We run palletising and machine-tending cells in our own plants, and our own fitters repair them.
We need a six-axis collaborative robot arm that works beside people without a fence.

1. We need 1,500 arms a year.
2. It carries 30 kg in any pose, shift after shift, with the load's centre up to 100 mm off the tool face.
3. With the tool pointing down, the tool's axis reaches at least 1,100 mm from the base's axis.
4. Lightly loaded, base and shoulder turn at 100°/s or more, the elbow at 130°/s and the wrists at 180°/s.
5. Base and wrists turn at least 320° each way. The elbow folds at least 140° either way from straight.
6. It returns to a taught point within ±0.1 mm.
7. It stands upright on a pedestal top 280 mm across, with six M10 bolts and two opposite 8 mm pins on a 210 mm circle. It weighs 75 kg at most.
8. Tools fit ISO 9409-1-80-6-M8 and an eight-pin M8 plug, and draw up to 1.3 A at 24 V. The arm senses force and torque on the tool in all directions.
9. Our control cabinet gives 48 V, 300 W on average and 750 W at most. It has separate feeds for motors (16 A), brakes and logic (3 A each), an RS-485 pair, earth and four wires for status lights, on a 13-pin M23 plug.
10. When power goes, the arm holds its load. We can free a trapped person with the motor feed off.
11. Above the foot, nothing catches a sleeve: no loose cables or bare screw heads. The arm's state shows by colour from every side.
12. It is sealed to IP65 and works indoors at 5 to 40 °C.
13. A fitter changes any joint on site with hand tools and leaves the other drives closed.
14. The maker has turning, milling, grinding, sheet metal, welding and printing in house. Suppliers offer moulding, extrusion, forging, all common kinds of casting, tube bending, coating, electronics and catalogue drive parts.

---

## What 30 kg asks of each axis

The worst pose has the arm level and the wrist turned so that the load lies farthest out. From the first wrist axis, the load's centre is √(159² + 254²) = 300 mm away. With 637 mm of upper arm and 404 mm of forearm, the shoulder's lever is 1,341 mm. The load gives 30 × 9.81 × 1.341 = 395 Nm there, and I estimate 245 Nm for the arm itself, so 640 Nm in all. The elbow sees 207 Nm from the load and about 65 Nm from the forearm and wrists. The first wrist sees 88 Nm and about 9 Nm.

## Sharing out the reach

With the tool down, the tool's axis lies 637 + 404 + 159 = 1,200 mm out and 201 mm to the side, which is 1,217 mm from the base's axis. The spare 117 mm keeps the elbow bent at the required 1,100 mm, since a straight arm can't move outward.

Equal links look natural. Even for only 1,100 mm they would be 461 mm each, and the elbow would carry some 296 Nm, over the 281 Nm that its gear bears for good. A short forearm avoids that.

Upper arm and forearm run in planes 218 mm apart, so they pass each other with 46 mm between their widest skins. The second wrist stands out toward the upper arm and meets it when the elbow is some 160° from straight.

Three wrist axes through one point would put the first drive inside the forearm and give each housing a shape of its own. An offset wrist takes three equal drives, and two of its three housings are alike.

## One coaxial drive, in several sizes

A motor beside the joint, with a belt, would add its 132 mm diameter to a 180 mm housing. A planetary gear with one arcminute of backlash would let the tool move 0.35 mm at full reach. I choose strain wave gears with crossed roller bearings, and frameless motors on the same axis.

| Axis | Needed | Gear, lasting | Motor through gear at 80% | Brake |
|---|---|---|---|---|
| Shoulder | 640 Nm | 586 Nm | 773 Nm, but 657 Nm at the 30 A allowed | 805 Nm |
| Elbow | 272 Nm | 281 Nm | 283 Nm | 404 Nm |
| First wrist | 97 Nm | 108 Nm | 101 Nm | 152 Nm |

The base takes the shoulder's drive. At 100:1 the shoulder motor would hold 640 / 101 = 6.3 Nm, more than its 6 Nm. At 160:1 it holds 4 Nm on 24 A and lifts on 29 A, of 30 A allowed. The price is speed: 120°/s needs 3,220 rpm of 3,250. The elbow reaches 150°/s and the wrists 210°/s.

The gear's 586 Nm is a mean over its moves, and at peaks it bears 841 Nm. It is 170 mm across and already fills the housing's 171 mm mouth. A larger gear means a larger, heavier arm, but the shoulder needs one with a mean limit of at least 640 × 1.1 = 704 Nm, since the arm's own share is estimated. Lifting that takes 704 / (161 × 0.8 × 0.17) = 32 A, so the board's bridge, plug and motor lead must be raised from 30 A too. Its wider housing has to be worked out within the 8 kg left under 75 kg, so the base keeps the present size.

Every brake holds the worst load and, leaving gear losses aside, slips before its gear's repeated peak.

## Knowing where the tool is

A second encoder reads each joint behind its gear. At 20 bits one step is 0.007 mm at full reach. Both magnetic tracks share one read head, so they must lie level. A ring spacer, graded by tenths of a millimetre, takes up the stack's tolerance. The front shaft bearing floats on a wave spring, and the rear one fixes the shaft lengthwise.

## Seams without visible screws

A ring of outside screws would leave heads to catch a sleeve, and inside screws can't be reached past the drive. So toothed flanges meet under a two-part V-clamp. Teeth with 30° flanks carry the twist, and one wider tooth sets the angle. At 35 Nm each M8 pulls 22 kN. On 45° faces with friction of 0.15, that closes the large seam with π × 22 / 1.35 = 51 kN, against an estimated need of 30 kN.

A rubber band covers each clamp. At the six turning seams it runs on an acetal slide ring.

## Eight wires through a turning joint

Separate leads for motor, brake and encoders make 11 wires a joint, 66 at the base. Instead each joint has its own drive board, and eight wires run from one to the next through the hollow shafts and links. Four go on to the tool. With 16 A on the motor feed, each return carries 9.5 A, on 11 A contacts. Beyond the elbow an 8 A fuse guards thinner wire.

The wires are tied on both sides of each joint and lie loose between the ties, over 163 to 312 mm. They take the twist there and keep it off the crimps.

## Shells, links and small pieces

Housings, foot and links are A356 in the T6 temper. The housings' rooms widen behind the gear's ledge, so a steel core can't be drawn. At 1,500 arms a year, gravity dies with sand cores suit them. The walls of housings and links are 4 to 5 mm, with thicker ends behind the clamps. The upper link's waist, about 147 mm across with a 5 mm wall, would see only 8 MPa from the full 640 Nm, so stiffness and casting set its wall. The round behind the clamp face is the weaker spot, at some 50 MPa, and its fatigue life has still to be worked out.

The clamps take the highest local loads and number 20 an arm, so they are forged in 42CrMo4. Large and medium output flanges are the same steel, and the wrists' are 7075. Caps and lids are moulded in PC-ABS and clip on over O-rings, which are squeezed sideways so that they don't push the clips open.

## Foot and tool end

Six M10 bolts share a tilting moment of about 660 Nm: 4 × 660 / (6 × 0.21) = 2.1 kN on the worst one. Above the foot, a ring of red, green and blue lamps shines through a diffuser right round the base.

At the tool, a hub on four gauged spokes measures all six loads. Only soft foam bridges the gap beside it, so little force bypasses the spokes. The tool board supplies 24 V at 1.5 A.

## Assembly and repair

Each drive is built and tested as a cartridge, then screwed into its housing. Modules are clamped on from the foot outward, and each seam gets its band at once. The harness is plugged in and tied, and caps close the arm. To change a joint, a fitter rolls back two bands, opens two clamps and unplugs the bus under the caps. A neighbour may lose its cap, but its drive stays closed. Except at the tool end, a torn band can only be replaced by opening its seam.

## Check against the brief

- Volume: the processes suit 1,500 a year.
- Beside people: to be tested. At full stretch 120°/s is 2.09 × 1.341 = 2.8 m/s, so the controller caps speed and contact force. Beside people it starts at 0.25 m/s, which is 11°/s at full stretch, and goes faster only as far as contacts measured to ISO/TS 15066 allow. The force at which it stops comes from the same measurements. That costs cycle time.
- 30 kg in any pose: met at rest and in single moves. **Missed** for a cycle that stays at the worst stretch, where 640 Nm is 9% over the shoulder gear's mean limit. With the tool down at 1,100 mm the shoulder sees at most 318 + 245 = 563 Nm, which is within it by only 4% on an estimate, so this too waits for the larger gear. Elbow and first wrist have only 3 to 4% in hand on estimated weights, so their lasting duty isn't shown until forearm and wrists have been weighed. The base gear's bearing also carries the tilt of some 660 Nm, which its supplier has to confirm.
- Reach: met, 1,217 mm.
- Speed: met, 120, 150 and 210°/s. The full 640 Nm at full speed would take 640 × 2.09 / 0.8 = 1.7 kW at the shoulder, so heavy moves are slower.
- Travel: met, 360° each way and about 160° at the elbow, by geometry. With the tool square to its axis, the first wrist swings it past the forearm's thickest end with 159 − 60 − 82 = 17 mm to spare. With the wrist stretched out, the second swings it past the first with 159 − 60 − 60 = 39 mm. In other poses, or with a wide load, either can still swing the tool into the forearm, so the controller has to bar those poses for each tool and load. The wrists' data pair twists a full turn over a short length and needs a life test. Software alone ends the travel.
- Repeatability: to be tested.
- Pedestal and mass: pedestal met, with a 245 mm foot. The mass is open until the larger shoulder gear and its housing are worked out. Without them the arm weighs 63.5 kg with cable, and the pieces may add up to some 3 kg more, still under 75 kg.
- Tool: standard face, plug and 1.5 A met. The sensor's accuracy is to be tested.
- Cabinet: voltage, feeds and plug met. The motor feed at its limit, with all brakes open and the logic at full load, would take 48 × (16 + 1.6 + 1.3) = 907 W, so to keep to 750 W the controller must hold the motor feed below 750 / 48 − 1.6 − 1.3 = 12.7 A. The 300 W average and the peak are then to be tested on real cycles.
- Holding and freeing: met. The springs close all brakes, and with the motor feed off, the brake and logic feeds open one at a time. With the whole cabinet dead there is no hand release, so each arm is to come with a battery box. It plugs into the foot's socket in the cabinet's place and feeds brakes and logic alone. While a joint's button is held, it orders that joint's board over the RS-485 pair to pulse its brake open, so that the arm sinks only in small steps. One brake and the logic draw at most 0.35 + 1.3 = 1.65 A, so a 48 V pack of 2 Ah lasts about an hour. The length of the pulses has to be tried out with 30 kg on the arm.
- Smooth outside: met for cables and screw heads, but **missed** at the tool's socket, which stands 7 mm out and can catch a sleeve. The tool flange needs a sloped guard round socket and angled plug, its height still to be worked out within the 159 − 58 − 70 = 31 mm that the forearm leaves beside it.
- Visible state: met.
- IP65 and 40 °C: to be tested. There is no fan, and heat leaves through the housings.
- Joint change: met with hand tools.

The model that follows still lacks the larger shoulder gear with its stronger motor circuit, the socket's guard and the battery box. All three hold up the arm's release, and so do the contact measurements, the battery box's trial, the weighing, the fatigue sum and all else still open above.

design.py (build123d, millimetres) builds the pieces and their assembly, and ends with product, the parts list, where each made piece names the folder of its shop programs. Its other words: bodies: what moves as one, the first standing still; joins: how the copies of a body hold; joints: a tree, each at 0 in the pose drawn; couples: gears, screws, belts and cables; order: each copy with the way it comes from, and how far; show: about six seconds of the product at work; stands: false if it is held, hung or bolted down; mounted: what a wall, door or bench holds; yearly: how many are made in a year; spec: the ratings, loads, sizes and flows of such a product; drives: what moves each axis; tools: tool points with their payload; unit: two parts of one bought reducer or screw; harnesses: wires and cables with their ends, holds and runs, cut to length. Part 1 of 3:

FILE: design.py
"""Six-axis collaborative arm for 30 kg: six coaxial strain wave drives in cast housings, joined by toothed flanges and
V-clamps."""

import math
from collections import defaultdict
from dataclasses import dataclass
from functools import cache
from itertools import cycle
from types import SimpleNamespace

from build123d import *


# ---------------------------------------------------------------- axes and pose
SHOULDER_HEIGHT = 303  # mounting face to J2
UPPER_ARM = 637  # J2 to J3
FOREARM = 404  # J3 to J4
WRIST_SIDE = 201  # J1 to J5, along J4
WRIST_OFFSET = 159.3  # J4 to J6
TOOL_OFFSET = 154.3  # J5 to the tool face
UPPER_ARM_SIDE = 260  # J1 to the upper link, along J2
FOOT_TURN, UPPER_ARM_ANGLE, FOREARM_ANGLE, WRIST_ANGLE = -12, 122, 2.5, 35
TRAVEL = 360  # each way, on every axis, ended by the controller; the arm meets itself with the elbow some 160 from straight
PAYLOAD = 30

# ---------------------------------------------------------------- fits and fasteners
LEAD_IN = 0.5
EDGE = 0.3
SLIP = 0.025  # a side, off the pilots of end bells and force sensor
SNUG = 0.005  # a side, g5 in H6, ground or fine turned: the seats and pilots at the wave generator and the encoder rings
FINE = 0.02  # a side, IT7, off the motor carrier's pilot; a tenth of it reaches the wave generator
BOND = 0.025  # a side, glue line
TIGHT = 0.005  # a side, k5 under a bearing's inner ring, which its C3 clearance takes up; the outer rings slide in H6
CORD, CORD_GLAND, CORD_DEPTH = 2, 1.6, 2.5  # O-rings, and their room across and along the bore
SEAL_GRIP, GROMMET_GRIP = 0.1, 0.2  # a side, rubber over its bore
MOULDED_PLAY = 0.5  # a side, where a moulded ring meets a turned spigot
PITCH = {2.5: 0.45, 3: 0.5, 4: 0.7, 5: 0.8, 6: 1, 8: 1.25}
TAP_DRILL = {2.5: 2.05, 3: 2.5, 4: 3.3, 5: 4.2, 6: 5, 8: 6.8}
CLEARANCE = {2.5: 2.9, 3: 3.4, 4: 4.5, 5: 5.5, 6: 6.6, 8: 8.5, 10: 11}
HEAD = {2.5: 4.5, 3: 5.5, 4: 7, 5: 8.5, 6: 10, 8: 13}  # ISO 4762
SUNK_HEAD = 6.72  # ISO 10642 M3
SET_SCREW, SET_SCREW_LENGTH = 2.5, 4  # ISO 4026
DOWEL_D, DOWEL_FREE, DOWEL_WALL, DOWEL_LENGTH, DOWEL_IN, DOWEL_PLAY = 3, 3.3, 0.6, 8, 5.5, 0.4  # ISO 8752 spring pin


# ---------------------------------------------------------------- couplings
@dataclass(eq=False)
class Coupling:
    """A toothed flange seated in a recessed one, under a V-clamp and a rubber band."""

    name: str
    r: float  # of the skin
    band: float  # width, without the overhang
    ridge: float  # radius of the flange's tip
    neck: float
    bore: float
    wall: float  # of a casting, from the neck out to the skin
    teeth: int
    tooth_width: float
    tooth_height: float
    screw: int
    screw_r: float
    step: float = 0  # behind the neck a housing's bore is smaller by this, where the gear's seat comes near

    @property
    def land(self):
        return self.band / 2 - NECK_LENGTH - (self.ridge - self.neck)

    @property
    def back(self):
        """Of the wall."""
        return self.band / 2 + self.wall

    @property
    def teeth_r(self):
        """Where a link's teeth begin."""
        return self.neck - TOOTH_INSET

    @property
    def edge(self):
        """Of the band, on the toothed side."""
        return self.band / 2 + BAND_OVERHANG


LARGE_SEAM = Coupling(
    "Large", r=90, band=20, ridge=73, neck=68.5, bore=54, wall=13, teeth=18, tooth_width=9, tooth_height=2, screw=8, screw_r=80.2
)
MEDIUM_SEAM = Coupling(
    "Medium", r=76, band=18, ridge=61.5, neck=57.5, bore=47, wall=9, teeth=18, tooth_width=7.5, tooth_height=1.6, screw=6,
    screw_r=67.7
)
FOREARM_SEAM = Coupling(
    "Forearm", r=82, band=18, ridge=67.5, neck=63.5, bore=57, wall=6, teeth=18, tooth_width=7.5, tooth_height=1.6, screw=6,
    screw_r=73.7
)
SMALL_SEAM = Coupling(
    "Small", r=60, band=16, ridge=47, neck=44, bore=38, wall=6, teeth=16, tooth_width=6.5, tooth_height=1.5, screw=5, screw_r=52,
    step=7
)
NECK_LENGTH = 2
ROOT_R = 1.5  # one round from clamp face to wall; it sees some 50 MPa with the payload at full stretch
TOOTH_INSET = 5
TOOTH_FLANK = 30  # from the flange's face
TOOTH_GAP = 0.3  # between the faces, so that the flanks bear
KEY_TOOTH = 2  # one tooth is wider by this, and clocks the seam
BAND_THICKNESS, BAND_STRETCH = 2, 0.9  # as moulded its radius is smaller by this; stretched on, it lies flush
# On the recessed side the band's bead is squeezed a fifth between the clamp's rib and the neighbour's shoulder. The rib is wider
# than the pocket for the screw's head, so its two cheeks back the beads and seat the band from split to split.
BEAD_SLOT, BEAD_DEPTH, BEAD_SQUEEZE = 2, 2.2, 0.5
# The base's two M8 draw its flanges together with 51 kN; full reach and a slipping brake together ask for 30
CLAMP_SPLIT, CLAMP_PLAY, CLAMP_GRIP, CLAMP_SCREW, CLAMP_THREAD = 1, 0.5, 8, 20, 14
CLAMP_CHAMFER, HEAD_SEAT_R = 0.8, 0.5  # clear of the neck's root; round the floor of the head's pocket
FLUTE_ROOT, FLUTE_WIDTH, FLUTE_RUN_OUT, FLUTE_ANGLES = 51, 9, 20, (50, 145)  # lightens the wrists' clamps between their screws
# On the toothed side the band overhangs the clamp and grips a collar: a link's, or at a joint the slide ring's, where it runs
# greased. That seal is radial, and the gap beside it takes the 0.6 each way that a joint's lengths add up to.
BAND_OVERHANG, BEAD_LIFT, RUN_GAP = 2.5, 0.4, 0.8
# An O-ring seals, centres and holds the slide ring in the housing's mouth
SLIDE_RING, SLIDE_COLLAR, SLIDE_SPIGOT, SLIDE_WALL, SLIDE_PLAY, SLIDE_GLAND = 1.5, 3, 3.2, 2.5, 0.3, 1.5

# ---------------------------------------------------------------- drives
GEAR_SCREWS, GEAR_SCREW_START, FLANGE_SCREWS = 12, 15, 16
CAM_SCREWS, CAM_SCREW_LENGTH, COLLAR = 4, 8, 3
KEEPER_ANGLES, KEEPER_LENGTH = (90, 270), 12  # two screws keep the cartridge together outside its housing
FLEX_WALL, PILOT, REGISTER = 0.8, 2.5, 2  # the toothed ring's register lies outside its teeth
CAM_GAP = 1.5  # from cam and flexspline to the output flange; the stack's 0.6 and the end float leave 0.8
FLANGE_WEB, DISH_LAND = 6, 2  # the steel flanges are dished between their hub and their screws
PLATE_BACK, PLATE_SPIGOT, PLATE_SPIGOT_WALL = 1.5, 4, 2
# The rear bearing takes the cam's thrust both ways, between the carrier's lip and the brake; the front one floats on a spring
BEARING_WIDTH, BEARING_LIP, BEARING_BOSS, END_FLOAT = 7, 1.5, 2.5, 0.1
SPRING_FREE, SPRING_ROOM, SPRING_FORCE = 5, 3, 80  # 2 mm of travel; the stack's 0.6 each way leaves 56 to 104 N
CAN_WALL, CAN_END, STATOR_STOP, AIR_GAP, STATOR_COILS, COIL_GAP = 3, 5, 1.2, 0.5, 12, 1
BRAKE_COVER, BRAKE_SCREW_INSET = 2, 4
LEAD_PLAY, LEAD_WALL, DISC_PLAY = 0.5, 1, 0.5  # the motor's leads pass the brake in a notch, walled off from the turning disc
ENCODER_ROOM, RING_HUB, TRACK_HEIGHT, TRACK_WIDTH, READ_GAP = 10, 4, 6, 4.5, 0.5
# Each ring stops on a shoulder, and its set screw stands on a flat. The output ring lies on a spacer, graded 2.4 to 3.6 by tenths
# and picked with a depth gauge so that both tracks are level: that takes the stack's 0.6 out of the reading gaps.
TUBE_FLAT, TUBE_SEAT, TUBE_SHOULDER = 0.5, 0.75, 1.75  # over the radius of the tube's journal
RING_SPACER, RING_SPACER_PLAY, JOURNAL_RUN_OUT = 3, 0.2, 1  # the play clears the shoulder's corner
READER_LENGTH, READER_WIDTH, READER_SCREWS, READER_SINK = 16, 20, 14, 2
# The end bell carries the cable tube's bearing and the reader, and leads the transistors' heat to the carrier and the housing
BELL_WALL, BELL_END, BELL_PILOT, BELL_SINK, LEAD_SLOT, LEAD_SLOT_DEPTH = 3, 5, 2, 3, 10, 20
TUBE_BEARING_SECTION, TUBE_BEARING_WIDTH = 3.5, 4  # series 67
SPACER, BOARD, BOARD_HOLE, BOARD_SCREW = 3, 1.6, 3.2, 10
GROMMET_WALL, GROMMET_LENGTH = 0.8, 6
PAD_THICKNESS = 3.5  # squeezed to the spacers' height
POST_ANGLES, BRAKE_ANGLES, BELL_ANGLES = (60, 210, 330), (10, 130, 250), (70, 190, 310)
MOTOR_LEAD_ANGLE, BRAKE_LEAD_ANGLE, READER_ANGLE = LEAD_ANGLES = 30, 90, 270
LEAD_NOTCH = 6
# The bus is tied to the neck of a bent tab on each side of every joint
SHEET, TAB_WIDTH, TAB_HEEL, TAB_REACH, TAB_HEIGHT, TAB_OVERHANG = 1.5, 8, 3.5, 13, 15, 2
TIE_NECK, TIE_ROOM, TIE_BELOW_TIP, BEND_LAND = 5, 4, 5, 7


@dataclass(eq=False)
class Drive:
    """One size of joint cartridge. z runs from the seam into the housing; +x points to the housing's branch."""

    name: str
    seam: Coupling
    size: int  # hat-type strain wave gear with crossed roller bearing
    ratio: int  # flexspline held, toothed ring turning: the motor makes ratio + 1 turns
    limits: tuple  # the gear's, for lasting torque and for repeated peaks
    rated: int  # what the motor gives through the gear at 80%, or the gear's lasting limit if that is less
    peak: int
    speed: int
    flange: float  # thickness of the output flange
    gear_r: float
    bolt_r: float
    spline_r: float
    flange_bolt_r: float
    flex_r: float
    nose: float  # the toothed ring stands out of the bearing by this
    race: float
    brim: float
    cam: float
    screw: int
    gear_screw: int
    flange_screw: int
    throat: float  # radius of the housing's pilot bore
    ledge: float  # thickness of the tapped ledge
    plate: float
    can_flange: float
    bearing: str
    journal_r: float
    bearing_r: float
    snap_ring: tuple  # thickness, radial width, depth of its groove
    shaft_bore: float
    tube_r: float
    tube_wall: float
    tube_z: float  # the floor of its seat in the output flange
    tube_bearing: str
    input_seal: tuple  # outer radius, width
    output_seal: tuple
    stator_r: float
    rotor_r: float
    stack: float
    coil: float
    lead_r: float
    lead_hole: float
    motor: str
    amps: float  # a phase, rms, that bridge, plug and lead carry without end
    peak_amps: int  # at the joint's peak torque
    wire: str
    brake_amps: float
    brake_r: float
    brake: float
    magnet: float
    disc: float
    holding: float  # it holds the payload at full stretch, and slips under the gear's repeated peak
    board_r: float  # and the end bell's
    pad: tuple  # under the transistors: x, y, length, width
    plugs: dict  # the board's sockets
    grams: dict

    def __post_init__(self):
        self.race_z = self.flange + self.nose
        self.brim_z = self.race_z + self.race
        self.plate_z = self.brim_z + self.brim
        self.can_z = self.plate_z + self.plate
        self.ledge_z = self.can_z + self.can_flange
        self.collar_z = self.flange + PILOT + CAM_GAP + self.cam
        self.stack_z = self.can_z + PLATE_BACK + COIL_GAP + self.coil
        self.end_z = self.stack_z + self.stack + self.coil + COIL_GAP
        self.brake_z = self.end_z + CAN_END
        self.encoder_z = self.brake_z + self.brake
        self.roof_z = self.encoder_z + ENCODER_ROOM
        self.bell_z = self.roof_z + BELL_END
        self.board_z = self.bell_z + SPACER
        self.tube_end_z = self.roof_z + TUBE_BEARING_WIDTH + 1
        self.seat_r = self.journal_r + 1.5  # under cam and rotor
        self.land_r = self.journal_r + 2.5  # under the lip seal
        self.tail_r = self.journal_r - 0.2  # under the brake disc
        self.motor_ring_r, self.motor_ring_z = self.journal_r - 1, self.encoder_z + READ_GAP
        self.output_ring_r, self.output_ring_z = self.tube_r + TUBE_SEAT, self.motor_ring_z + RING_HUB + READ_GAP
        self.tube_body_r = self.tube_r + TUBE_SHOULDER
        self.cam_bolt_r = self.journal_r + 7
        self.flat = self.journal_r - 1.3  # two flats drive the brake disc and take the motor ring's set screw
        self.rear_z = self.end_z + BEARING_LIP
        self.snap_z = self.rear_z + BEARING_WIDTH
        self.flat_z = self.snap_z + 4
        self.brake_notch = self.lead_hole + 2 * LEAD_PLAY
        self.disc_r = self.lead_r - self.brake_notch / 2 - LEAD_WALL - DISC_PLAY
        self.head_z = TOOTH_GAP + self.screw + LEAD_IN
        self.teeth_r = self.flange_bolt_r + HEAD[self.screw] / 2 + 1
        self.hub_r = self.tube_r + TUBE_FLAT + SET_SCREW_LENGTH
        self.reader_r = self.hub_r + READ_GAP + READER_LENGTH / 2
        self.way_r = self.tube_r - self.tube_wall
        self.bell_bore = self.board_r - BELL_WALL
        self.bell_screw = round(self.bell_z - BELL_SINK - self.end_z)
        self.post_r = self.bell_bore - 2
        self.notch_r = self.board_r - 2
        self.stretch = self.throat - self.board_r - 1  # of the board, toward the branch
        self.tab_r = self.way_r - GROMMET_WALL - TAB_OVERHANG + TAB_REACH
        self.shaft_bearing_sizes = self.journal_r, self.bearing_r, BEARING_WIDTH
        self.tube_bearing_sizes = self.tube_r, self.tube_r + TUBE_BEARING_SECTION, TUBE_BEARING_WIDTH


# With the payload at full stretch and its centre 100 off the flange, the shoulder carries 640 Nm. Holding that takes 4 of the
# motor's 6 Nm and 24 A, lifting it 5 Nm and 29 A. The gear's 586 is a mean over the moves; at rest it bears 841.
LARGE = Drive(
    "Large", LARGE_SEAM, size=40, ratio=160, limits=(586, 841), rated=586, peak=738, speed=120, flange=13,
    gear_r=85, bolt_r=79, spline_r=67.5, flange_bolt_r=61, flex_r=51, nose=19, race=28, brim=4, cam=15,
    screw=6, gear_screw=50, flange_screw=16, throat=72, ledge=12, plate=3, can_flange=4,
    bearing="6808", journal_r=20, bearing_r=26, snap_ring=(1.5, 2.3, 0.75), shaft_bore=16,
    tube_r=12.5, tube_wall=1, tube_z=4.5, tube_bearing="6705", input_seal=(27.5, 7), output_seal=(72.5, 5),
    stator_r=66, rotor_r=42, stack=30, coil=7, lead_r=48, lead_hole=11,
    motor="6 Nm, 15 Nm peak, 0.17 Nm/A, 3250 rpm, winding thermistor",
    amps=30, peak_amps=34, wire="AWG12 silicone", brake_amps=0.35, brake_r=50, brake=18, magnet=11, disc=2.5, holding=5,
    board_r=58, pad=(-21, 30, 35, 25),
    plugs=dict(tube=(20, -27), branch=(59, -7), motor=(14, 31), brake=(12, 49), reader=(-8, -46), winding=(52, 12)),
    grams=dict(race=1650, spline=2300, flex=420, cam=730, stator=1850, rotor=800, brake=700, disc=60),
)
MEDIUM = Drive(
    "Medium", MEDIUM_SEAM, size=32, ratio=100, limits=(281, 433), rated=281, peak=433, speed=150, flange=11,
    gear_r=71, bolt_r=66, spline_r=55, flange_bolt_r=50, flex_r=41, nose=15, race=23.5, brim=3.5, cam=12,
    screw=5, gear_screw=45, flange_screw=12, throat=60, ledge=11, plate=2.5, can_flange=5.5,
    bearing="6807", journal_r=17.5, bearing_r=23.5, snap_ring=(1.5, 2.3, 0.75), shaft_bore=15,
    tube_r=12.5, tube_wall=1, tube_z=1.5, tube_bearing="6705", input_seal=(25, 7), output_seal=(60, 5),
    stator_r=52.5, rotor_r=33, stack=23, coil=6, lead_r=39, lead_hole=9, motor="3.5 Nm, 9 Nm peak, 0.2 Nm/A, 2600 rpm",
    amps=17.5, peak_amps=27, wire="AWG14 PTFE", brake_amps=0.3, brake_r=41, brake=18, magnet=11, disc=2.5, holding=4,
    board_r=48, pad=(-17.5, 24.5, 28, 19),
    plugs=dict(tube=(17, -22), branch=(50, -6), motor=(11.5, 25.5), brake=(10, 41), reader=(-7, -37)),
    grams=dict(race=1030, spline=1280, flex=260, cam=370, stator=860, rotor=340, brake=440, disc=35),
)
SMALL = Drive(
    "Small", SMALL_SEAM, size=25, ratio=100, limits=(108, 157), rated=100, peak=157, speed=210, flange=9,
    gear_r=55, bolt_r=51, spline_r=42.5, flange_bolt_r=38.5, flex_r=32, nose=11.5, race=19, brim=3.5, cam=10,
    screw=4, gear_screw=35, flange_screw=12, throat=46, ledge=8, plate=2, can_flange=3,
    bearing="6806", journal_r=15, bearing_r=21, snap_ring=(1.5, 2.3, 0.75), shaft_bore=12.5,
    tube_r=10, tube_wall=1, tube_z=1.5, tube_bearing="6704", input_seal=(21, 4), output_seal=(46.5, 4),
    stator_r=38, rotor_r=24.5, stack=13, coil=4, lead_r=29.5, lead_hole=7, motor="1.25 Nm, 3.5 Nm peak, 0.15 Nm/A, 3600 rpm",
    amps=8.3, peak_amps=13, wire="AWG18 PTFE", brake_amps=0.2, brake_r=33, brake=13, magnet=7, disc=2, holding=1.5,
    board_r=37, pad=(-14, 19.5, 22, 14),
    plugs=dict(tube=(14, -19), branch=(38, -7), motor=(7, 19.5), brake=(8, 31.5), reader=(-6, -28)),
    grams=dict(race=480, spline=560, flex=110, cam=160, stator=280, rotor=100, brake=180, disc=15),
)
DRIVES = (LARGE, MEDIUM, SMALL)

# ---------------------------------------------------------------- foot
FOOT_R, FOOT_RIM, FOOT_LEDGE, FOOT_WAIST, FOOT_BLEND, FOOT_HEIGHT, FOOT_WALL = 122.5, 24, 2.5, 88, 70, 104, 9.5
LIGHT_HEIGHT, DIFFUSER_WALL, DIFFUSER_SPIGOT = 16, 2.5, 3.5
BASE_SEAM_Z = FOOT_HEIGHT + LIGHT_HEIGHT + LARGE_SEAM.band / 2
BASE_BOLTS, BASE_BOLT_R, WASHER_SEAT = 6, 105, 21  # M10 on a 210 circle
POCKET_AT, POCKET_R, POCKET_FLARE, BOSS_R, BOSS_WEB, CAST_DRAFT = 109, 15, 30, 22, 14, 2
LOCATING_D, LOCATING_DEPTH, LOCATING_ANGLES = 8, 10, (30, 210)
COVER_R, COVER_THICKNESS, COVER_RECESS, COVER_SCREW_R = 96.5, 1.5, 5, 92.5
WELL_R, WELL_WALL, GASKET, GASKET_ROOM = 82, 5, 3, 2  # the dry room for the wires, and the foam that closes it
VENT_HOLE, VENT_D, VENT_THICKNESS = 5, 12.7, 0.3  # warm air leaves by it, and doesn't lift the caps
# M23 socket, M20 x 1.5 mount, in a spot face that takes a 25 mm socket spanner
SOCKET_Z, SOCKET_FACE, SOCKET_BACK, SOCKET_THREAD, SOCKET_PITCH, SOCKET_SPOT = 54, 97, 82, 20, 1.5, 38
SOCKET_LENGTH, TOOL_SOCKET_LENGTH = 10, 8  # of their threads
EARTH_Z, EARTH_R, EARTH_SPOT = 29, 74, 12
EARTH_ANGLE, FOOT_TAB_ANGLE = WELL_BOSS_ANGLES = 60, 115
LIGHT_BOARD, LIGHT_SCREWS, LIGHT_SCREW_R = (74.5, 86), 6, 80.2
LIGHT_PLUG_R, LIGHT_PLUG_ANGLE, LIGHT_PLUG_HOLE, LIGHT_PLUG_SLOT, LIGHT_PLUG_DEPTH = 79.5, 150, 10, 6, 30
LIGHT_FLOOR, FOOT_ROOF = FOOT_HEIGHT + DIFFUSER_SPIGOT, 98
DIFFUSER_GLAND = 1.5  # tighter than the caps', since the thin wall gives
DIFFUSER_GROOVE = LARGE_SEAM.r - DIFFUSER_WALL - DIFFUSER_GLAND

# ---------------------------------------------------------------- tool end
TOOL_LENGTH, TOOL_R, TOOL_STEP = 70, 58, 5
FACE_R, FACE_BOLT_R, FACE_BOLTS, FACE_THREAD = 50, 40, 6, 12  # ISO 9409-1-80-6-M8
FACE_RECESS, FACE_RECESS_DEPTH, FACE_PIN, FACE_PIN_DEPTH = 25, 6, 8, 10  # ISO 9409-1: recess 50 H7, pin hole 8 H7
SENSOR_Z, SENSOR_RIM_Z, SENSOR_TOP, TOOL_FLOOR = 13, 18, 27, 50
SENSOR_BORE, SENSOR_HUB, SENSOR_RIM, SENSOR_R = 10, 24, 43, 53
# The band's bead bears on the sensor base's brim. Only soft foam spans the gap to the measuring side, with some 15 N
SENSOR_BRIM_Z, SENSOR_GAP, SENSOR_SKIRT, SENSOR_SPIGOT = 10.5, 0.5, 1.5, SENSOR_R - 1
SPOKES, SPOKE_WIDTH, WINDOW_CORNER = 4, 10, 4.5
HUB_SCREWS, HUB_SCREW_R, HUB_SCREW_Z, RIM_SCREWS, RIM_SCREW_R = 6, 18, 7, 8, 48.5
TOOL_SOCKET_Z, TOOL_SOCKET_FACE, TOOL_SOCKET_SPOT = 44, 57, 16
TOOL_BOARD_R, TOOL_BOARD_SCREW_R, TOOL_BOARD_ANGLES = 37, 23, (60, 180, 300)
TOOL_PLUGS, TOOL_TAB_R, TOOL_TAB_ANGLE = dict(bus=(0, -27), socket=(-22, 15), gauges=(29, 0)), 15, 90
TOOL_PEG, TOOL_PEG_AHEAD = 3, 1.8  # the hole for the lying Micro-Fit header's peg

# ---------------------------------------------------------------- supply and pin orders
BUS_VOLTS, BUS_AMPS, WRIST_AMPS, LOGIC_AMPS = 48, 16, 8, 1.3
BUS_NETS = ("+48V", "+48V", "BRAKE_48V", "BUS_A", "GND", "GND", "LOGIC_48V", "BUS_B")
TOOL_BUS_NETS = ("LOGIC_48V", "GND", "BUS_A", "BUS_B")
BRAKE_NETS = ("COIL_HIGH", "COIL_LOW")
WINDING_NETS = ("WINDING", "GND")
READER_NETS = ("+3V3", "GND", "SCK", "MISO", "CS_MOTOR", "CS_OUTPUT")
GAUGE_NETS = ("+3V3", *[f"G{bridge}{side}" for bridge in range(1, 7) for side in "PN"], "GND")
TOOL_NETS = ("AI2", "AI3", "TI1", "TI0", "+24V", "TO1", "TO0", "GND")
LIGHT_NETS = ("+48V", "RED", "GREEN", "BLUE")
DATA_PAIR, DATA_PAIR_KIND, DATA_PAIR_D = {"BUS_A": "white", "BUS_B": "blue"}, "2x0.08 twisted pair, torsion robot cable", 1.6
# The base socket has a contact for each of its 13 wires: x, y and diameter, in the order of each harness's nets
BASE_CONTACTS = dict(
    bus=[(-5.7, 1.5, 2), (-1.9, 1.5, 2), (-3.6, -2, 1), (-1.2, -2, 1), (1.9, 1.5, 2), (5.7, 1.5, 2), (3.6, -2, 1), (1.2, -2, 1)],
    earth=[(0, 6, 2)], light=[(-3, -5.5, 1), (-1, -5.5, 1), (1, -5.5, 1), (3, -5.5, 1)]
)


# ---------------------------------------------------------------- housings
@dataclass(eq=False)
class Housing:
    """A barrel about z and a branch along x. With slope, the barrel ends in a lid; else the two flow into an elbow with a cap."""

    name: str
    barrel: Coupling
    branch: Coupling
    drive: Drive | None
    rise: float  # barrel's seam to the branch's axis
    run: float  # barrel's axis to the branch's seam
    wall: float
    blend: float
    hatch: float  # from the crossing of the axes to the rim of cap or lid
    opening: tuple  # half length, half width
    slope: float = 0
    lean: float = 45  # of a cap's rim
    shift: float = 0  # of the opening, toward the branch

    def __post_init__(self):
        self.mouth_z = self.barrel.edge + RUN_GAP + SLIDE_RING if self.drive else self.barrel.band / 2
        self.end_x = self.run - self.branch.band / 2


MOUTH_WALL, CORNER_FULLNESS = 4.5, 0.7
RIB_ANGLES, RIB_THICKNESS, CORE_EDGE = (120, 150, 210, 240), 4, 2.4
WRIST_RUN = 71
BASE = Housing(
    "Base", LARGE_SEAM, LARGE_SEAM, LARGE, SHOULDER_HEIGHT - BASE_SEAM_Z, 120, wall=5, blend=10, hatch=76, opening=(86, 82),
    slope=21
)
SHOULDER = Housing(
    "Shoulder", LARGE_SEAM, LARGE_SEAM, LARGE, UPPER_ARM_SIDE - BASE.run, 125, wall=5, blend=16, hatch=35, opening=(81, 60)
)
ELBOW = Housing("Elbow", MEDIUM_SEAM, MEDIUM_SEAM, MEDIUM, 124, 105, wall=4.5, blend=14, hatch=30, opening=(67, 51))
WRIST = Housing(
    "Wrist", SMALL_SEAM, SMALL_SEAM, SMALL, WRIST_OFFSET - WRIST_RUN, WRIST_RUN, wall=4, blend=2.5, hatch=20, opening=(57, 41),
    lean=38, shift=6
)
LAST_WRIST = Housing(
    "Last wrist", SMALL_SEAM, SMALL_SEAM, SMALL, TOOL_OFFSET - TOOL_LENGTH, WRIST_RUN, wall=4, blend=4, hatch=55,
    opening=(53, 53), slope=16
)
FOREARM_SIDE = WRIST_SIDE - WRIST.run - WRIST.rise
COUNTERPART = Housing(
    "Counterpart", MEDIUM_SEAM, FOREARM_SEAM, None, UPPER_ARM_SIDE - ELBOW.rise - FOREARM_SIDE, 93, wall=4.5, blend=3, hatch=33,
    opening=(67, 51), shift=5
)
HATCH_COLLAR, CAP_WALL, CAP_LAND, LID_THICKNESS, LID_EDGE = 8.5, 2.5, 0.8, 3, 2.4
CAP_PLAY, CAP_LIP, CAP_LIP_DEPTH, CAP_LEAD_IN = 0.2, 1.8, 3.7, 20
CLIP_WIDTH, CLIP_LENGTH, CLIP_CATCH, CLIP_BARB, CLIP_PLAY = 7, 14.5, 11.5, 0.6, 0.15
CATCH_R, CATCH_DEPTH, CATCH_HEIGHT, LUG_WIDTH, LUG_BACK = 12.5, 1.6, 3, 18, 4.5
CORD_WIDTH = CORD_GLAND - CAP_PLAY  # the O-ring is squeezed radially, so that no clip carries its force
PRY_R, PRY_DEPTH, PRY_LAND = 10, 1, 2.6  # a blade lifts the cap here, outside its seal


# ---------------------------------------------------------------- links
@dataclass(eq=False)
class Link:
    name: str
    lower: Coupling
    upper: Coupling
    length: float
    wall: float
    waist: tuple  # radius, z and blend where the outline turns

    @property
    def ledge_z(self):
        return self.lower.back - LINK_LEDGE_THICKNESS


UPPER_LINK = Link(
    "Upper link", LARGE_SEAM, MEDIUM_SEAM, UPPER_ARM - SHOULDER.run - ELBOW.run, 5,
    ((90, 38, 4), (76.5, 82, 120), (73.5, 340, 400))
)
FOREARM_LINK = Link(
    "Forearm link", FOREARM_SEAM, SMALL_SEAM, FOREARM - COUNTERPART.run - WRIST.run, 4, ((82, 33, 4), (69.5, 78, 150))
)
LINK_LEDGE, LINK_LEDGE_THICKNESS = 10, 7
BRACKET_WIDTH, BRACKET_SCREWS, BRACKET_INSET, BRACKET_HEEL, BRACKET_REACH, BRACKET_HEIGHT = 28, 12, 6.5, 4, 33, 50
LINK_SOCKET, LINK_SOCKET_AT, LINK_SOCKET_FRONT, LINK_SOCKET_BACK = (11, 19.4), 17, 10, 14  # Mini-Fit 2x4


# ================================================================ features
FLIP = Rot(180, 0, 0)  # from one side of a seam to the other
UPRIGHT = (Align.CENTER, Align.CENTER, Align.MIN)


def frame(origin, x, z):
    return Plane(origin, x_dir=x, z_dir=z).location


def polar(r, angle, z=0):
    return (r * math.cos(math.radians(angle)), r * math.sin(math.radians(angle)), z)


def around(count, start=0):
    return [start + 360 * k / count for k in range(count)]


def tan(angle):
    return math.tan(math.radians(angle))


def section(profile):
    """A face from corners (r, z), (r, z, chamfer) or (r, z, 0, radius)."""
    with BuildSketch() as sketch:
        with BuildLine():
            Polyline(*[corner[:2] for corner in profile], close=True)
        make_face()
        for r, z, *eased in profile:
            corner = sketch.vertices().sort_by_distance((r, z, 0))[0]
            if len(eased) == 1:
                chamfer(corner, eased[0])
            elif eased:
                fillet(corner, eased[1])
    return sketch.face()


def turned(profile, at=Location(), mode=Mode.ADD):
    """Revolves a profile about the z axis of at."""
    return revolve(at * (Plane.XZ * section(profile)), Axis.Z.located(at), mode=mode)


def ring(inner, outer, z0, z1, edge=None):
    return [(r, z, edge) if edge else (r, z) for r, z in ((inner, z0), (outer, z0), (outer, z1), (inner, z1))]


@dataclass
class Holes:
    """Like holes that enter at spots and run along way. thread: tapped that deep; head: counterbored that wide and deep."""

    spots: list
    way: tuple
    d: float
    depth: float
    thread: float = 0
    head: tuple = ()
    reamed: bool = False
    through: bool = False


UP, DOWN, OUTWARD = (0, 0, 1), (0, 0, -1), (1, 0, 0)


def tapped(spots, way, d, thread, through=False):
    return Holes(spots, way, d, thread if through else thread + 3 * PITCH[d], thread, through=through)


def drill(*patterns):
    for holes in patterns:
        steps = [(holes.d, holes.thread or holes.depth)]
        if 0 < holes.thread < holes.depth:
            steps.append((TAP_DRILL[holes.d], holes.depth))
        if holes.head:
            steps.append(holes.head)
        with Locations(*[Plane(spot, z_dir=holes.way) for spot in holes.spots]):
            for d, depth in steps:
                Cylinder(d / 2, depth, align=UPRIGHT, mode=Mode.SUBTRACT)


def ridge(c, face=0):
    """A flange's outline from its face to its neck; the body lies toward +z."""
    return [(c.ridge, face), (c.ridge, c.land), (c.neck, c.band / 2 - NECK_LENGTH, 0, ROOT_R)]


def rooted_ridge(c, face=0):
    """The same where a wall follows at once: the clamp face runs into it in one round."""
    return [*ridge(c, face)[:2], (c.neck - NECK_LENGTH, c.band / 2, 0, ROOT_R)]


def tooth_widths(c):
    return [(angle, c.tooth_width + KEY_TOOTH * (angle == 0)) for angle in around(c.teeth)]


@cache
def vees(c):
    """Radial V-bars whose tips point to +z: the flanks of recesses and teeth."""
    with BuildPart() as bars:
        for angle, width in tooth_widths(c):
            half = width / 2 + LEAD_IN / tan(TOOTH_FLANK)
            with BuildSketch(Plane(polar(c.bore - 2, angle), x_dir=polar(1, angle + 90), z_dir=polar(1, angle))):
                Polygon((-half, -LEAD_IN), (half, -LEAD_IN), (0, width / 2 * tan(TOOTH_FLANK)), align=None)
        extrude(amount=c.ridge - c.bore + 3)
    return bars.part


def cut_recesses(c, at=Location()):
    add(at * vees(c), mode=Mode.SUBTRACT)


def cut_teeth(c, at=Location()):
    with BuildPart() as gaps:
        turned(ring(0, c.ridge + 2, -c.tooth_height - 2, TOOTH_GAP))
        add(FLIP * vees(c), mode=Mode.SUBTRACT)
    add(at * gaps.part, mode=Mode.SUBTRACT)


def oval(h, grow=0):
    """The hatch's outline: four tangent arcs."""
    a, b = h.opening
    end = (a * a + b * b - (a - b) * math.hypot(a, b)) / (2 * a)
    x, y, _ = Vector(a - end, 0) + Vector(b, a).normalized() * (end + grow)
    with BuildSketch() as sketch:
        with BuildLine():
            for s in (1, -1):
                ThreePointArc((s * x, -s * y), (s * (a + grow), 0), (s * x, s * y))
                ThreePointArc((s * x, s * y), (0, s * (b + grow)), (-s * x, s * y))
        make_face()
    return sketch.face()


# ================================================================ housings, caps and lids
def branch_frame(h):
    return frame((h.run, 0, h.rise), (0, 0, 1), (-1, 0, 0))


def hatch_frame(h):
    if h.slope:
        return Pos(0, 0, h.rise + h.hatch) * Rot(0, -h.slope, 0)
    return Pos(0, 0, h.rise) * Rot(0, -h.lean, 0) * Pos(h.shift, 0, h.hatch)


def elbow_body(h, wall, sections=20):
    """One loft of ellipses that fan from the barrel's mouth to the branch's end, between the back line and the throat line."""
    ra, rb, blend = h.barrel.r - wall, h.branch.r - wall, h.blend + wall
    start, corner, end = Vector(-ra, h.rise - h.branch.r), Vector(-ra, h.rise + rb), Vector(h.barrel.r, h.rise + rb)
    with BuildLine() as back:
        Line((-ra, h.mouth_z), start)
        Bezier(start, start + (corner - start) * CORNER_FULLNESS, end + (corner - end) * CORNER_FULLNESS, end)
        Line(end, (h.end_x, end.Y))
    with BuildLine() as throat:
        Line((ra, h.mouth_z), (ra, h.rise - rb - blend))
        RadiusArc((ra, h.rise - rb - blend), (ra + blend, h.rise - rb), blend)
        Line((ra + blend, h.rise - rb), (h.end_x, h.rise - rb))
    rails, faces = [Plane.XZ * Wire(rail.line.edges()) for rail in (back, throat)], []
    for t in (k / sections for k in range(sections + 1)):
        outer, inner = rails[0] @ t, rails[1] @ t
        across = inner - outer
        plane = Plane((outer + inner) / 2, x_dir=across, z_dir=across.cross(Vector(0, 1, 0)))
        w, r = across.length / 2, ra + (rb - ra) * t * t * (3 - 2 * t)
        poles = [
            plane.from_local_coords(p) for p in ((w, 0), (w, r), (0, r), (-w, r), (-w, 0), (-w, -r), (0, -r), (w, -r), (w, 0))
        ]
        faces.append(Face(Wire([Edge.make_bezier(*poles[k : k + 3], weights=[1, math.sqrt(0.5), 1]) for k in (0, 2, 4, 6)])))
    with BuildPart() as body:
        loft(faces)
    return body.part


def tee_body(h, wall):
    """A barrel with a blended branch; it runs on past the lid."""
    with BuildPart() as body:
        Cylinder(h.barrel.r - wall, h.rise + 2 * h.branch.r, align=UPRIGHT, rotation=(0, 0, 180))
        with BuildSketch(Plane((0, 0, h.rise), x_dir=(0, 0, -1), z_dir=(1, 0, 0))):
            Circle(h.branch.r - wall - LEAD_IN)
        extrude(amount=2 * h.run)
        fillet([e for e in body.edges() if e.geom_type not in (GeomType.LINE, GeomType.CIRCLE)], h.blend + wall)
        split(bisect_by=Plane.XY.offset(h.mouth_z))
        split(bisect_by=Plane.YZ.offset(h.end_x), keep=Keep.BOTTOM)
    return body.part


@cache
def skin(h, wall=0):
    return tee_body(h, wall) if h.slope else elbow_body(h, wall)


def corner_fill(c, wall, door=0):
    """A chamfer between a wall and its floor, left out over a half width of door toward +x."""
    toe = c.r - wall - CORE_EDGE
    with BuildPart() as fill:
        turned([(toe - 1, -1), (c.r - 1, -1), (c.r - 1, c.r - 1 - toe)])
        if door:
            Box(c.r, 2 * door, c.r, align=(Align.MIN, Align.CENTER, Align.CENTER), mode=Mode.SUBTRACT)
    return fill.part


@cache
def room(h):
    """The cored hollow behind the ledge, with eased corners, the ribs that brace it and the lugs for the clips."""
    floor = h.drive.ledge_z + h.drive.ledge if h.drive else h.barrel.back
    with BuildPart() as hollow:
        add(skin(h, h.wall))
        split(bisect_by=Plane.XY.offset(floor))
        split(bisect_by=Plane.YZ.offset(h.run - h.branch.back), keep=Keep.BOTTOM)
        split(bisect_by=Plane(hatch_frame(h)).offset(-HATCH_COLLAR), keep=Keep.BOTTOM)
        door = math.sqrt(max((h.branch.r - h.wall) ** 2 - (h.rise - floor) ** 2, 0))  # where the floor runs on into the branch
        add(Pos(0, 0, floor) * corner_fill(h.barrel, h.wall, door), mode=Mode.SUBTRACT)
        add(branch_frame(h) * Pos(0, 0, h.branch.back) * corner_fill(h.branch, h.wall), mode=Mode.SUBTRACT)
        if h.drive:
            with BuildSketch(*[Plane.XZ.rotated((0, 0, angle)) for angle in RIB_ANGLES]):
                Polygon(
                    (h.drive.throat + 3, floor - 1), (h.barrel.r, floor - 1),
                    (h.barrel.r, floor + h.barrel.r * (0.8 if h.slope else 0.15)), align=None
                )
            extrude(amount=RIB_THICKNESS / 2, both=True, mode=Mode.SUBTRACT)
        with Locations(*[hatch_frame(h) * Rot(0, 0, a) * Pos(r, 0, -CLIP_CATCH - 1) for a, r in clip_spots(h)]):
            Box(2 * LUG_BACK, LUG_WIDTH, CLIP_CATCH, align=UPRIGHT, mode=Mode.SUBTRACT)
    return hollow.part


def housing_holes(d):
    return [
        tapped(
            [polar(d.bolt_r, a, d.ledge_z) for a in around(GEAR_SCREWS, GEAR_SCREW_START)], UP, d.screw, d.ledge, through=True
        ),
        Holes([polar(d.bolt_r, 180, d.ledge_z)], UP, DOWEL_D, d.ledge, through=True),
    ]


def flanges(h):
    return [(h.branch, branch_frame(h))] + ([] if h.drive else [(h.barrel, Location())])


def clip_spots(h):
    return list(zip(around(4), h.opening * 2))


def pry_x(h):
    return h.opening[0] + PRY_LAND + PRY_R


def make_housing(h):
    d, hatch = h.drive, hatch_frame(h)
    with BuildPart() as housing:
        add(skin(h))
        split(bisect_by=Plane(hatch), keep=Keep.BOTTOM)
        add(room(h), mode=Mode.SUBTRACT)
        for c, at in flanges(h):
            turned([(0, 0), *rooted_ridge(c), (c.ridge, c.band / 2), (c.ridge, c.band / 2 + 1), (0, c.band / 2 + 1)], at)
            turned(ring(0, c.bore - c.step, -1, c.back + 1), at, Mode.SUBTRACT)
            if c.step:
                turned(ring(0, c.bore, -1, c.band / 2), at, Mode.SUBTRACT)
            cut_recesses(c, at)
        if d:
            mouth, gland, back = h.barrel.r - MOUTH_WALL, slide_gland(h.barrel), d.ledge_z + d.ledge + 1
            lead_in = [(0, 0), (gland + LEAD_IN, 0), (gland + LEAD_IN, h.mouth_z - 0.1), (gland, h.mouth_z + LEAD_IN - 0.1)]
            rebate = [(gland, h.mouth_z + CORD_DEPTH), (mouth, h.mouth_z + CORD_DEPTH)]
            seat = [(mouth, d.ledge_z), (d.throat, d.ledge_z), (d.throat, back), (0, back)]
            turned(lead_in + rebate + seat, mode=Mode.SUBTRACT)
            drill(*housing_holes(d))
        inward = -Plane(hatch).z_dir
        extrude(hatch * oval(h), CLIP_CATCH + CATCH_HEIGHT, inward, mode=Mode.SUBTRACT)
        extrude(hatch * oval(h, CORD_WIDTH), CORD_DEPTH, inward, mode=Mode.SUBTRACT)
        with Locations(*[hatch * Pos(polar(r + CATCH_DEPTH - CATCH_R, a, -CLIP_CATCH - CATCH_HEIGHT)) for a, r in clip_spots(h)]):
            Cylinder(CATCH_R, CATCH_HEIGHT, align=UPRIGHT, mode=Mode.SUBTRACT)
        with BuildSketch(Plane(hatch)):
            with Locations((pry_x(h) + PRY_R, 0)):
                SlotCenterToCenter(2 * PRY_R, 2 * PRY_R)
        extrude(amount=-PRY_DEPTH, mode=Mode.SUBTRACT)
    return housing.part


def cap_crown(h):
    """What stands above the rim, as a solid."""
    with BuildPart() as crown:
        if h.slope:
            with BuildSketch():
                Ellipse(h.barrel.r / math.cos(math.radians(h.slope)), h.barrel.r)
            extrude(amount=LID_THICKNESS)
            fillet(crown.edges().group_by(Axis.Z)[-1], LID_EDGE)
        else:
            add(Pos(0, 0, CAP_LAND) * hatch_frame(h).inverse() * skin(h))
            split(bisect_by=Plane.XY.offset(CAP_LAND))
            extrude(crown.faces().sort_by(Axis.Z)[0], CAP_LAND, DOWN)
    return crown.part


def cap_hollow(h):
    with BuildPart() as hollow:
        extrude(Pos(0, 0, -1) * oval(h, -CAP_PLAY - CAP_LIP - LEAD_IN), h.barrel.r / 2, UP, taper=3)
        add(Pos(0, 0, CAP_LAND) * hatch_frame(h).inverse() * skin(h, CAP_WALL), mode=Mode.INTERSECT)
    return hollow.part


def cap_skirt(h):
    """The lip that squeezes the O-ring, and four clips whose barbs lead in at 35 degrees and let go at 45."""
    face, back, edge = -0.7, -CAP_PLAY - CAP_LIP - 0.3, -CLIP_CATCH - CLIP_PLAY
    with BuildPart() as clip:
        with BuildSketch(Plane.XZ):
            Polygon(
                (back, 0), (back + 0.6, -CLIP_LENGTH), (face, -CLIP_LENGTH), (CLIP_BARB, edge - CLIP_BARB - 0.4),
                (CLIP_BARB, edge - CLIP_BARB), (face, edge - face), (face, 0), align=None
            )
        extrude(amount=CLIP_WIDTH, both=True)
        with BuildSketch(Plane.YZ):
            Trapezoid(CLIP_WIDTH, CLIP_LENGTH, 87, rotation=180, align=(Align.CENTER, Align.MIN))
        extrude(amount=CLIP_WIDTH, both=True, mode=Mode.INTERSECT)
    with BuildPart() as skirt:
        extrude(oval(h, -CAP_PLAY), CORD_DEPTH, DOWN)
        extrude(skirt.faces().sort_by(Axis.Z)[0], CAP_LIP_DEPTH - CORD_DEPTH, taper=CAP_LEAD_IN)
        extrude(Pos(0, 0, -CAP_LIP_DEPTH) * oval(h, -CAP_PLAY - CAP_LIP), CAP_LIP_DEPTH, UP, taper=1, mode=Mode.SUBTRACT)
        add([Rot(0, 0, angle) * Pos(r, 0, 0) * clip.part for angle, r in clip_spots(h)])
    return skirt.part


def make_cap(h):
    with BuildPart() as cap:
        add(cap_crown(h))
        if not h.slope:
            add(cap_hollow(h), mode=Mode.SUBTRACT)
        add(cap_skirt(h))
    return cap.part


def make_cap_seal(h):
    path = Pos(0, 0, -CORD_DEPTH / 2) * oval(h, (CORD_WIDTH - CAP_PLAY) / 2).outer_wire()
    with BuildPart() as seal:
        with BuildSketch(Plane(path @ 0, x_dir=UP, z_dir=path % 0)):
            Circle(CORD / 2)
        sweep(path=path)
    return seal.part


# ================================================================ seams
def collar_r(c):
    return c.r - BAND_THICKNESS - BEAD_DEPTH + BEAD_LIFT


def slide_gland(c):
    return c.r - MOUTH_WALL - SLIDE_PLAY + SLIDE_GLAND


def head_pocket(c):
    return HEAD[c.screw] + 2 * HEAD_SEAT_R


def clamp_profile(c):
    half, inner, root, outer = c.band / 2 - CLAMP_PLAY, c.neck + CLAMP_PLAY, c.ridge + CLAMP_PLAY, c.r - BAND_THICKNESS
    wide, narrow = c.land + c.ridge - inner, c.land - CLAMP_PLAY
    floor, cheek = outer - BEAD_DEPTH - 0.4, c.band / 2 - BEAD_SLOT
    rib = [(outer, cheek, EDGE), (floor, cheek)]
    side = [*rib, (floor, half, EDGE), (inner, half, CLAMP_CHAMFER), (inner, wide), (root, narrow)]
    return side + [(r, -z, *edge) for r, z, *edge in side[::-1]]


def clamp_holes(c):
    return [
        tapped([(-c.screw_r, CLAMP_SPLIT / 2, 0)], (0, 1, 0), c.screw, CLAMP_THREAD),
        Holes([(c.screw_r, CLAMP_SPLIT / 2, 0)], (0, 1, 0), CLEARANCE[c.screw], CLAMP_GRIP, through=True),
    ]


def make_clamp_half(c):
    with BuildPart() as pocket:  # for the screw's head
        with BuildSketch(Plane.XZ.offset(-CLAMP_GRIP)):
            SlotCenterPoint((c.r, 0), (c.screw_r, 0), head_pocket(c))
        extrude(amount=-c.r)
        fillet(pocket.edges().group_by(Axis.Y)[0], HEAD_SEAT_R)
    with BuildPart() as clamp:
        turned(clamp_profile(c))
        split(bisect_by=Plane.ZX.offset(CLAMP_SPLIT / 2))
        drill(*clamp_holes(c))
        add(pocket.part, mode=Mode.SUBTRACT)
        if c is SMALL_SEAM:
            first, last = FLUTE_ANGLES
            with BuildSketch():
                with BuildLine(mode=Mode.PRIVATE):
                    path = CenterArc((0, 0), FLUTE_ROOT + FLUTE_RUN_OUT, first, last - first)
                SlotArc(path, 2 * FLUTE_RUN_OUT)
            extrude(amount=FLUTE_WIDTH / 2, both=True, mode=Mode.SUBTRACT)
    return clamp.part


def band_bore(c):
    return c.r - BAND_THICKNESS - BAND_STRETCH


def make_band(c):
    seat, half = band_bore(c), c.band / 2
    skin_r, bore, crest, cheek = seat + BAND_THICKNESS, seat - BEAD_DEPTH, seat - BEAD_DEPTH / 2, half - BEAD_SLOT
    bead = [(bore, EDGE - half), (crest - 0.3, -half - BEAD_SQUEEZE), (crest + 0.3, -half - BEAD_SQUEEZE), (seat, -half)]
    outside = [(skin_r, -half, 0, LEAD_IN), (skin_r, c.edge, 0, LEAD_IN), (bore, c.edge, EDGE)]
    with BuildPart() as band:
        turned([*bead, *outside, (bore, cheek), (seat, cheek), (seat, -cheek), (bore, -cheek)])
    return band.part


def slide_ring_bore(c):
    return slide_gland(c) - SLIDE_GLAND - SLIDE_WALL


def make_slide_ring(c):
    """z = 0 is the face toward the band; the collar stands under it and the spigot over it."""
    spigot, bore, collar, top = slide_gland(c) - SLIDE_GLAND, slide_ring_bore(c), collar_r(c), SLIDE_RING + SLIDE_SPIGOT
    with BuildPart() as slide:
        under = [(bore, 0), (bore + 0.1, -SLIDE_COLLAR), (collar - 0.05, -SLIDE_COLLAR, EDGE), (collar, 0), (c.r, 0)]
        turned([*under, (c.r, SLIDE_RING), (spigot, SLIDE_RING), (spigot - 0.05, top, LEAD_IN), (bore + 0.1, top)])
    return slide.part


def make_o_ring(r):
    with BuildPart() as seal:
        Torus(r, CORD / 2)
    return seal.part


def make_slide_ring_seal(c):
    return make_o_ring(slide_gland(c) - SLIDE_GLAND / 2)


# ================================================================ links
def link_end(c):
    collar = [(collar_r(c), c.band / 2, EDGE), (collar_r(c), c.edge), (c.r, c.edge, EDGE)]
    face = [(c.bore, TOOTH_GAP), (c.teeth_r, TOOTH_GAP), (c.teeth_r, -c.tooth_height)]
    return [*face, *rooted_ridge(c, -c.tooth_height), *collar]


def link_profile(k):
    a, b = k.lower, k.upper
    lower, upper, ledge = link_end(a), link_end(b), a.bore - LINK_LEDGE
    outside = [*lower, *[(r, z, 0, blend) for r, z, blend in k.waist], *[(r, k.length - z, *edge) for r, z, *edge in upper[::-1]]]
    return [*outside, (b.bore, k.length - b.back), *link_hollow(k), (ledge, a.back), (ledge, k.ledge_z), (a.bore, k.ledge_z)]


def link_hollow(k):
    """The cored wall, from the upper end down."""
    waist = [(r - k.wall, z, 0, blend) for r, z, blend in k.waist[::-1]]
    return [(k.upper.r - k.wall, k.length - k.upper.back, 0, 6), *waist, (k.lower.r - k.wall, k.lower.back, 0, 6)]


def link_holes(k):
    spots = [(k.lower.bore - BRACKET_INSET, s * BRACKET_SCREWS / 2, k.ledge_z) for s in (1, -1)]
    return [tapped(spots, UP, 3, LINK_LEDGE_THICKNESS, through=True)]


def make_link(k):
    with BuildPart() as link:
        turned(link_profile(k))
        cut_teeth(k.lower)
        cut_teeth(k.upper, Pos(0, 0, k.length) * FLIP)
        drill(*link_holes(k))
    return link.part

def tongue_outline(width, height):
    """One side of a bracket's upright, from the bend to the tip, with the neck for a cable tie."""
    low, high = (height - TIE_BELOW_TIP + side * TIE_ROOM / 2 for side in (-1, 1))
    neck = [(TAB_WIDTH / 2, low), (TIE_NECK / 2, low), (TIE_NECK / 2, high), (TAB_WIDTH / 2, high)]
    return [(width / 2, BEND_LAND)] * (width > TAB_WIDTH) + [*neck, (TAB_WIDTH / 2, height)]


def bent_bracket(heel, reach, width, height, holes):
    """A foot on z = 0 and an upright whose outer face lies at x = -reach."""
    side = [
        (heel, 0), (heel, SHEET), (SHEET - reach, SHEET, 0, SHEET), (SHEET - reach, height), (-reach, height),
        (-reach, 0, 0, 2 * SHEET)
    ]
    half = [(width / 2, 0), *tongue_outline(width, height)]
    with BuildPart() as bracket:
        extrude(Plane.XZ * section(side), width / 2, both=True)
        extrude(Plane.YZ * section(half + [(-y, z) for y, z in half[::-1]]), reach, both=True, mode=Mode.INTERSECT)
        extrude(holes, SHEET, UP, mode=Mode.SUBTRACT)
    return bracket.part


def tie_tab_sizes():
    with BuildSketch() as hole:
        Circle(CLEARANCE[3] / 2)
    return TAB_HEEL, TAB_REACH, TAB_WIDTH, TAB_HEIGHT, hole.sketch


def socket_bracket_sizes():
    with BuildSketch() as holes:
        with GridLocations(1, BRACKET_SCREWS, 1, 2):
            Circle(CLEARANCE[3] / 2)
        with Locations((-LINK_SOCKET_AT, 0)):
            Rectangle(*[size + 0.2 for size in LINK_SOCKET])
    return BRACKET_HEEL, BRACKET_REACH, BRACKET_WIDTH, BRACKET_HEIGHT, holes.sketch


def make_link_socket():
    """Eight-way panel receptacle; z = 0 is the bracket's near face, the mouth looks toward -z."""
    width, length = LINK_SOCKET
    with BuildPart() as socket:
        with Locations((0, 0, -LINK_SOCKET_FRONT)):
            Box(width, length, LINK_SOCKET_FRONT + LINK_SOCKET_BACK, align=UPRIGHT)
            Box(width - 1.2, length - 1.2, 9.2, align=UPRIGHT, mode=Mode.SUBTRACT)
        with Locations((0, 0, SHEET)):
            Box(width, length + 6, 1.5, align=UPRIGHT)
        with BuildSketch(Plane.YZ):
            Polygon((length / 2, 0), (length / 2, -4), (length / 2 + 0.6, 0), align=None)
            mirror(about=Plane.YZ)
        extrude(amount=2, both=True)
    return socket.part


# ================================================================ foot
def foot_profile():
    c, spigot, lip = LARGE_SEAM, LARGE_SEAM.r - DIFFUSER_WALL - MOULDED_PLAY, FOOT_HEIGHT + CORD_DEPTH
    seat, step = COVER_RECESS + GASKET_ROOM, WELL_R + WELL_WALL + 1.5
    outside = [
        (FOOT_R, 0, 1), (FOOT_R, FOOT_RIM, 1), (FOOT_R - FOOT_LEDGE, FOOT_RIM), (c.r, FOOT_WAIST, 0, FOOT_BLEND),
        (c.r, FOOT_HEIGHT), (DIFFUSER_GROOVE, FOOT_HEIGHT), (DIFFUSER_GROOVE, lip), (spigot, lip), (spigot, LIGHT_FLOOR, EDGE)
    ]
    flange = [(r, BASE_SEAM_Z - z, *eased) for r, z, *eased in ridge(c)[::-1]]
    top = [(c.neck, LIGHT_FLOOR, 0, ROOT_R), *flange, (c.bore, BASE_SEAM_Z)]
    return [*outside, *top, (c.bore, seat), (step, seat), (step, COVER_RECESS), (COVER_R + 0.5, COVER_RECESS), (COVER_R + 0.5, 0)]


@cache
def foot_room():
    """Blind pockets between the bosses for bolts, locating holes and socket, and inside them the well for the wires."""
    rim, wall, lean = FOOT_R - FOOT_WALL, WELL_R + WELL_WALL, tan(CAST_DRAFT)
    cone, knee = (FOOT_R - FOOT_LEDGE - LARGE_SEAM.r) / (FOOT_WAIST - FOOT_RIM), FOOT_RIM - 2
    tip = (rim + knee * cone - wall) / (cone + lean)
    with BuildPart() as well:
        turned([(0, -10), (WELL_R + 10 * lean, -10), (WELL_R - FOOT_ROOF * lean, FOOT_ROOF, 0, 4), (0, FOOT_ROOF)])
        with BuildSketch(*[Plane.XY.offset(EARTH_Z).rotated((0, 0, angle)) for angle in WELL_BOSS_ANGLES]):
            SlotCenterPoint((WELL_R, 0), (EARTH_R, 0), EARTH_SPOT + 1)
        extrude(amount=FOOT_ROOF - EARTH_Z, taper=-CAST_DRAFT, mode=Mode.SUBTRACT)
    with BuildPart() as hollow:
        turned([(wall - 10 * lean, -10), (rim + 1, -10), (rim, knee), (wall + tip * lean, tip, 0, 2)])
        with Locations(*[polar(POCKET_AT, a, -10) for a in around(BASE_BOLTS)]):
            Cone(BOSS_R, BOSS_R + FOOT_R * lean, FOOT_R, align=UPRIGHT, mode=Mode.SUBTRACT)
        with Locations(*[polar(wall, a, -10) for a in around(BASE_BOLTS)]):  # webs from the bosses to the well
            Cone(BOSS_WEB, BOSS_WEB + 2 * FOOT_R * lean, FOOT_R, align=UPRIGHT, mode=Mode.SUBTRACT)
        with Locations(*[polar(BASE_BOLT_R + 3, a, -10) for a in LOCATING_ANGLES]):
            Cone(12, 12 + FOOT_R * lean, FOOT_R, align=UPRIGHT, mode=Mode.SUBTRACT)
        with BuildSketch(Plane.XY.offset(EARTH_Z)):
            with Locations((0, SOCKET_BACK + 20)):
                RectangleRounded(SOCKET_SPOT + 8, 40, 6)
        extrude(amount=FOOT_ROOF - EARTH_Z, taper=-CAST_DRAFT, mode=Mode.SUBTRACT)
        add(well.part)
    return hollow.part


@cache
def foot_pocket():
    """A flared bolt pocket, open to +x."""
    x, y, _ = polar(POCKET_R, 90 + POCKET_FLARE)
    far = (x + 40, y + 40 * tan(POCKET_FLARE))
    with BuildPart() as pocket:
        with BuildSketch(Plane((POCKET_AT, 0, FOOT_RIM - LEAD_IN))):
            with BuildLine():
                ThreePointArc((x, y), (-POCKET_R, 0), (x, -y))
                Polyline((x, -y), (far[0], -far[1]), far, (x, y))
            make_face()
        extrude(amount=FOOT_HEIGHT, taper=-CAST_DRAFT)
    return pocket.part


def light_board_spots(z):
    return [polar(LIGHT_SCREW_R, a, z) for a in around(LIGHT_SCREWS)]


def light_plug_frame():
    return Rot(0, 0, LIGHT_PLUG_ANGLE) * Pos(LIGHT_PLUG_R, 0, LIGHT_FLOOR)


def foot_holes():
    """From below, from above and from behind."""
    below = [
        Holes([polar(BASE_BOLT_R, a) for a in around(BASE_BOLTS)], UP, CLEARANCE[10], FOOT_RIM, through=True),
        Holes([polar(BASE_BOLT_R, a) for a in LOCATING_ANGLES], UP, LOCATING_D, LOCATING_DEPTH, reamed=True),
        tapped([polar(COVER_SCREW_R, a, COVER_RECESS) for a in around(BASE_BOLTS)], UP, 3, 8),
        Holes([polar(EARTH_R, EARTH_ANGLE, EARTH_Z)], UP, EARTH_SPOT + 2, 1),
        tapped([polar(EARTH_R, EARTH_ANGLE, EARTH_Z + 1)], UP, 4, 9.5),
        tapped([polar(EARTH_R, FOOT_TAB_ANGLE, EARTH_Z)], UP, 3, 8),
    ]
    above = [
        tapped(light_board_spots(LIGHT_FLOOR), DOWN, 3, 6.5),
        Holes([polar(BASE_BOLT_R, a, FOOT_RIM - LEAD_IN) for a in around(BASE_BOLTS)], DOWN, WASHER_SEAT, 1.2),
    ]
    behind = [
        Holes([(0, FOOT_R, SOCKET_Z)], (0, -1, 0), SOCKET_SPOT, FOOT_R - SOCKET_FACE),
        tapped([(0, SOCKET_FACE, SOCKET_Z)], (0, -1, 0), SOCKET_THREAD, SOCKET_FACE - SOCKET_BACK + 3, through=True),
    ]
    return below, above, behind


def make_foot():
    with BuildPart() as foot:
        turned(foot_profile())
        add(foot_room(), mode=Mode.SUBTRACT)
        add([Rot(0, 0, a) * foot_pocket() for a in around(BASE_BOLTS)], mode=Mode.SUBTRACT)
        cut_recesses(LARGE_SEAM, Pos(0, 0, BASE_SEAM_Z) * FLIP)
        with BuildSketch(Plane(light_plug_frame())):
            SlotCenterToCenter(LIGHT_PLUG_SLOT, LIGHT_PLUG_HOLE, rotation=90)
        extrude(amount=-LIGHT_PLUG_DEPTH, mode=Mode.SUBTRACT)
        for side in foot_holes():
            drill(*side)
    return foot.part


def make_foot_cover():
    with BuildPart() as cover:
        with BuildSketch():
            Circle(COVER_R)
            with PolarLocations(COVER_SCREW_R, BASE_BOLTS):
                Circle(CLEARANCE[3] / 2, mode=Mode.SUBTRACT)
            Circle(VENT_HOLE / 2, mode=Mode.SUBTRACT)
        extrude(amount=COVER_THICKNESS)
    return cover.part


def make_gasket(inner, outer):
    with BuildPart() as gasket:
        turned(ring(inner, outer, 0, GASKET))
    return gasket.part


def make_vent():
    with BuildPart() as vent:
        Cylinder(VENT_D / 2, VENT_THICKNESS, align=UPRIGHT)
    return vent.part


def make_diffuser_seal():
    return make_o_ring(DIFFUSER_GROOVE + DIFFUSER_GLAND / 2)


def make_diffuser():
    r, lean, under = LARGE_SEAM.r, LIGHT_HEIGHT * tan(1), LIGHT_HEIGHT - 2
    bore, step, top = LARGE_SEAM.ridge + 1, r - 2 * DIFFUSER_WALL, LIGHT_HEIGHT + CLAMP_PLAY - 0.2
    with BuildPart() as diffuser:
        outside = [(r, 0), (r - lean, LIGHT_HEIGHT), (step, LIGHT_HEIGHT), (step - EDGE, top), (bore, top)]
        turned([*outside, (bore + 0.1, under), (r - DIFFUSER_WALL - lean, under, 0, 1), (r - DIFFUSER_WALL, 0, LEAD_IN)])
    return diffuser.part
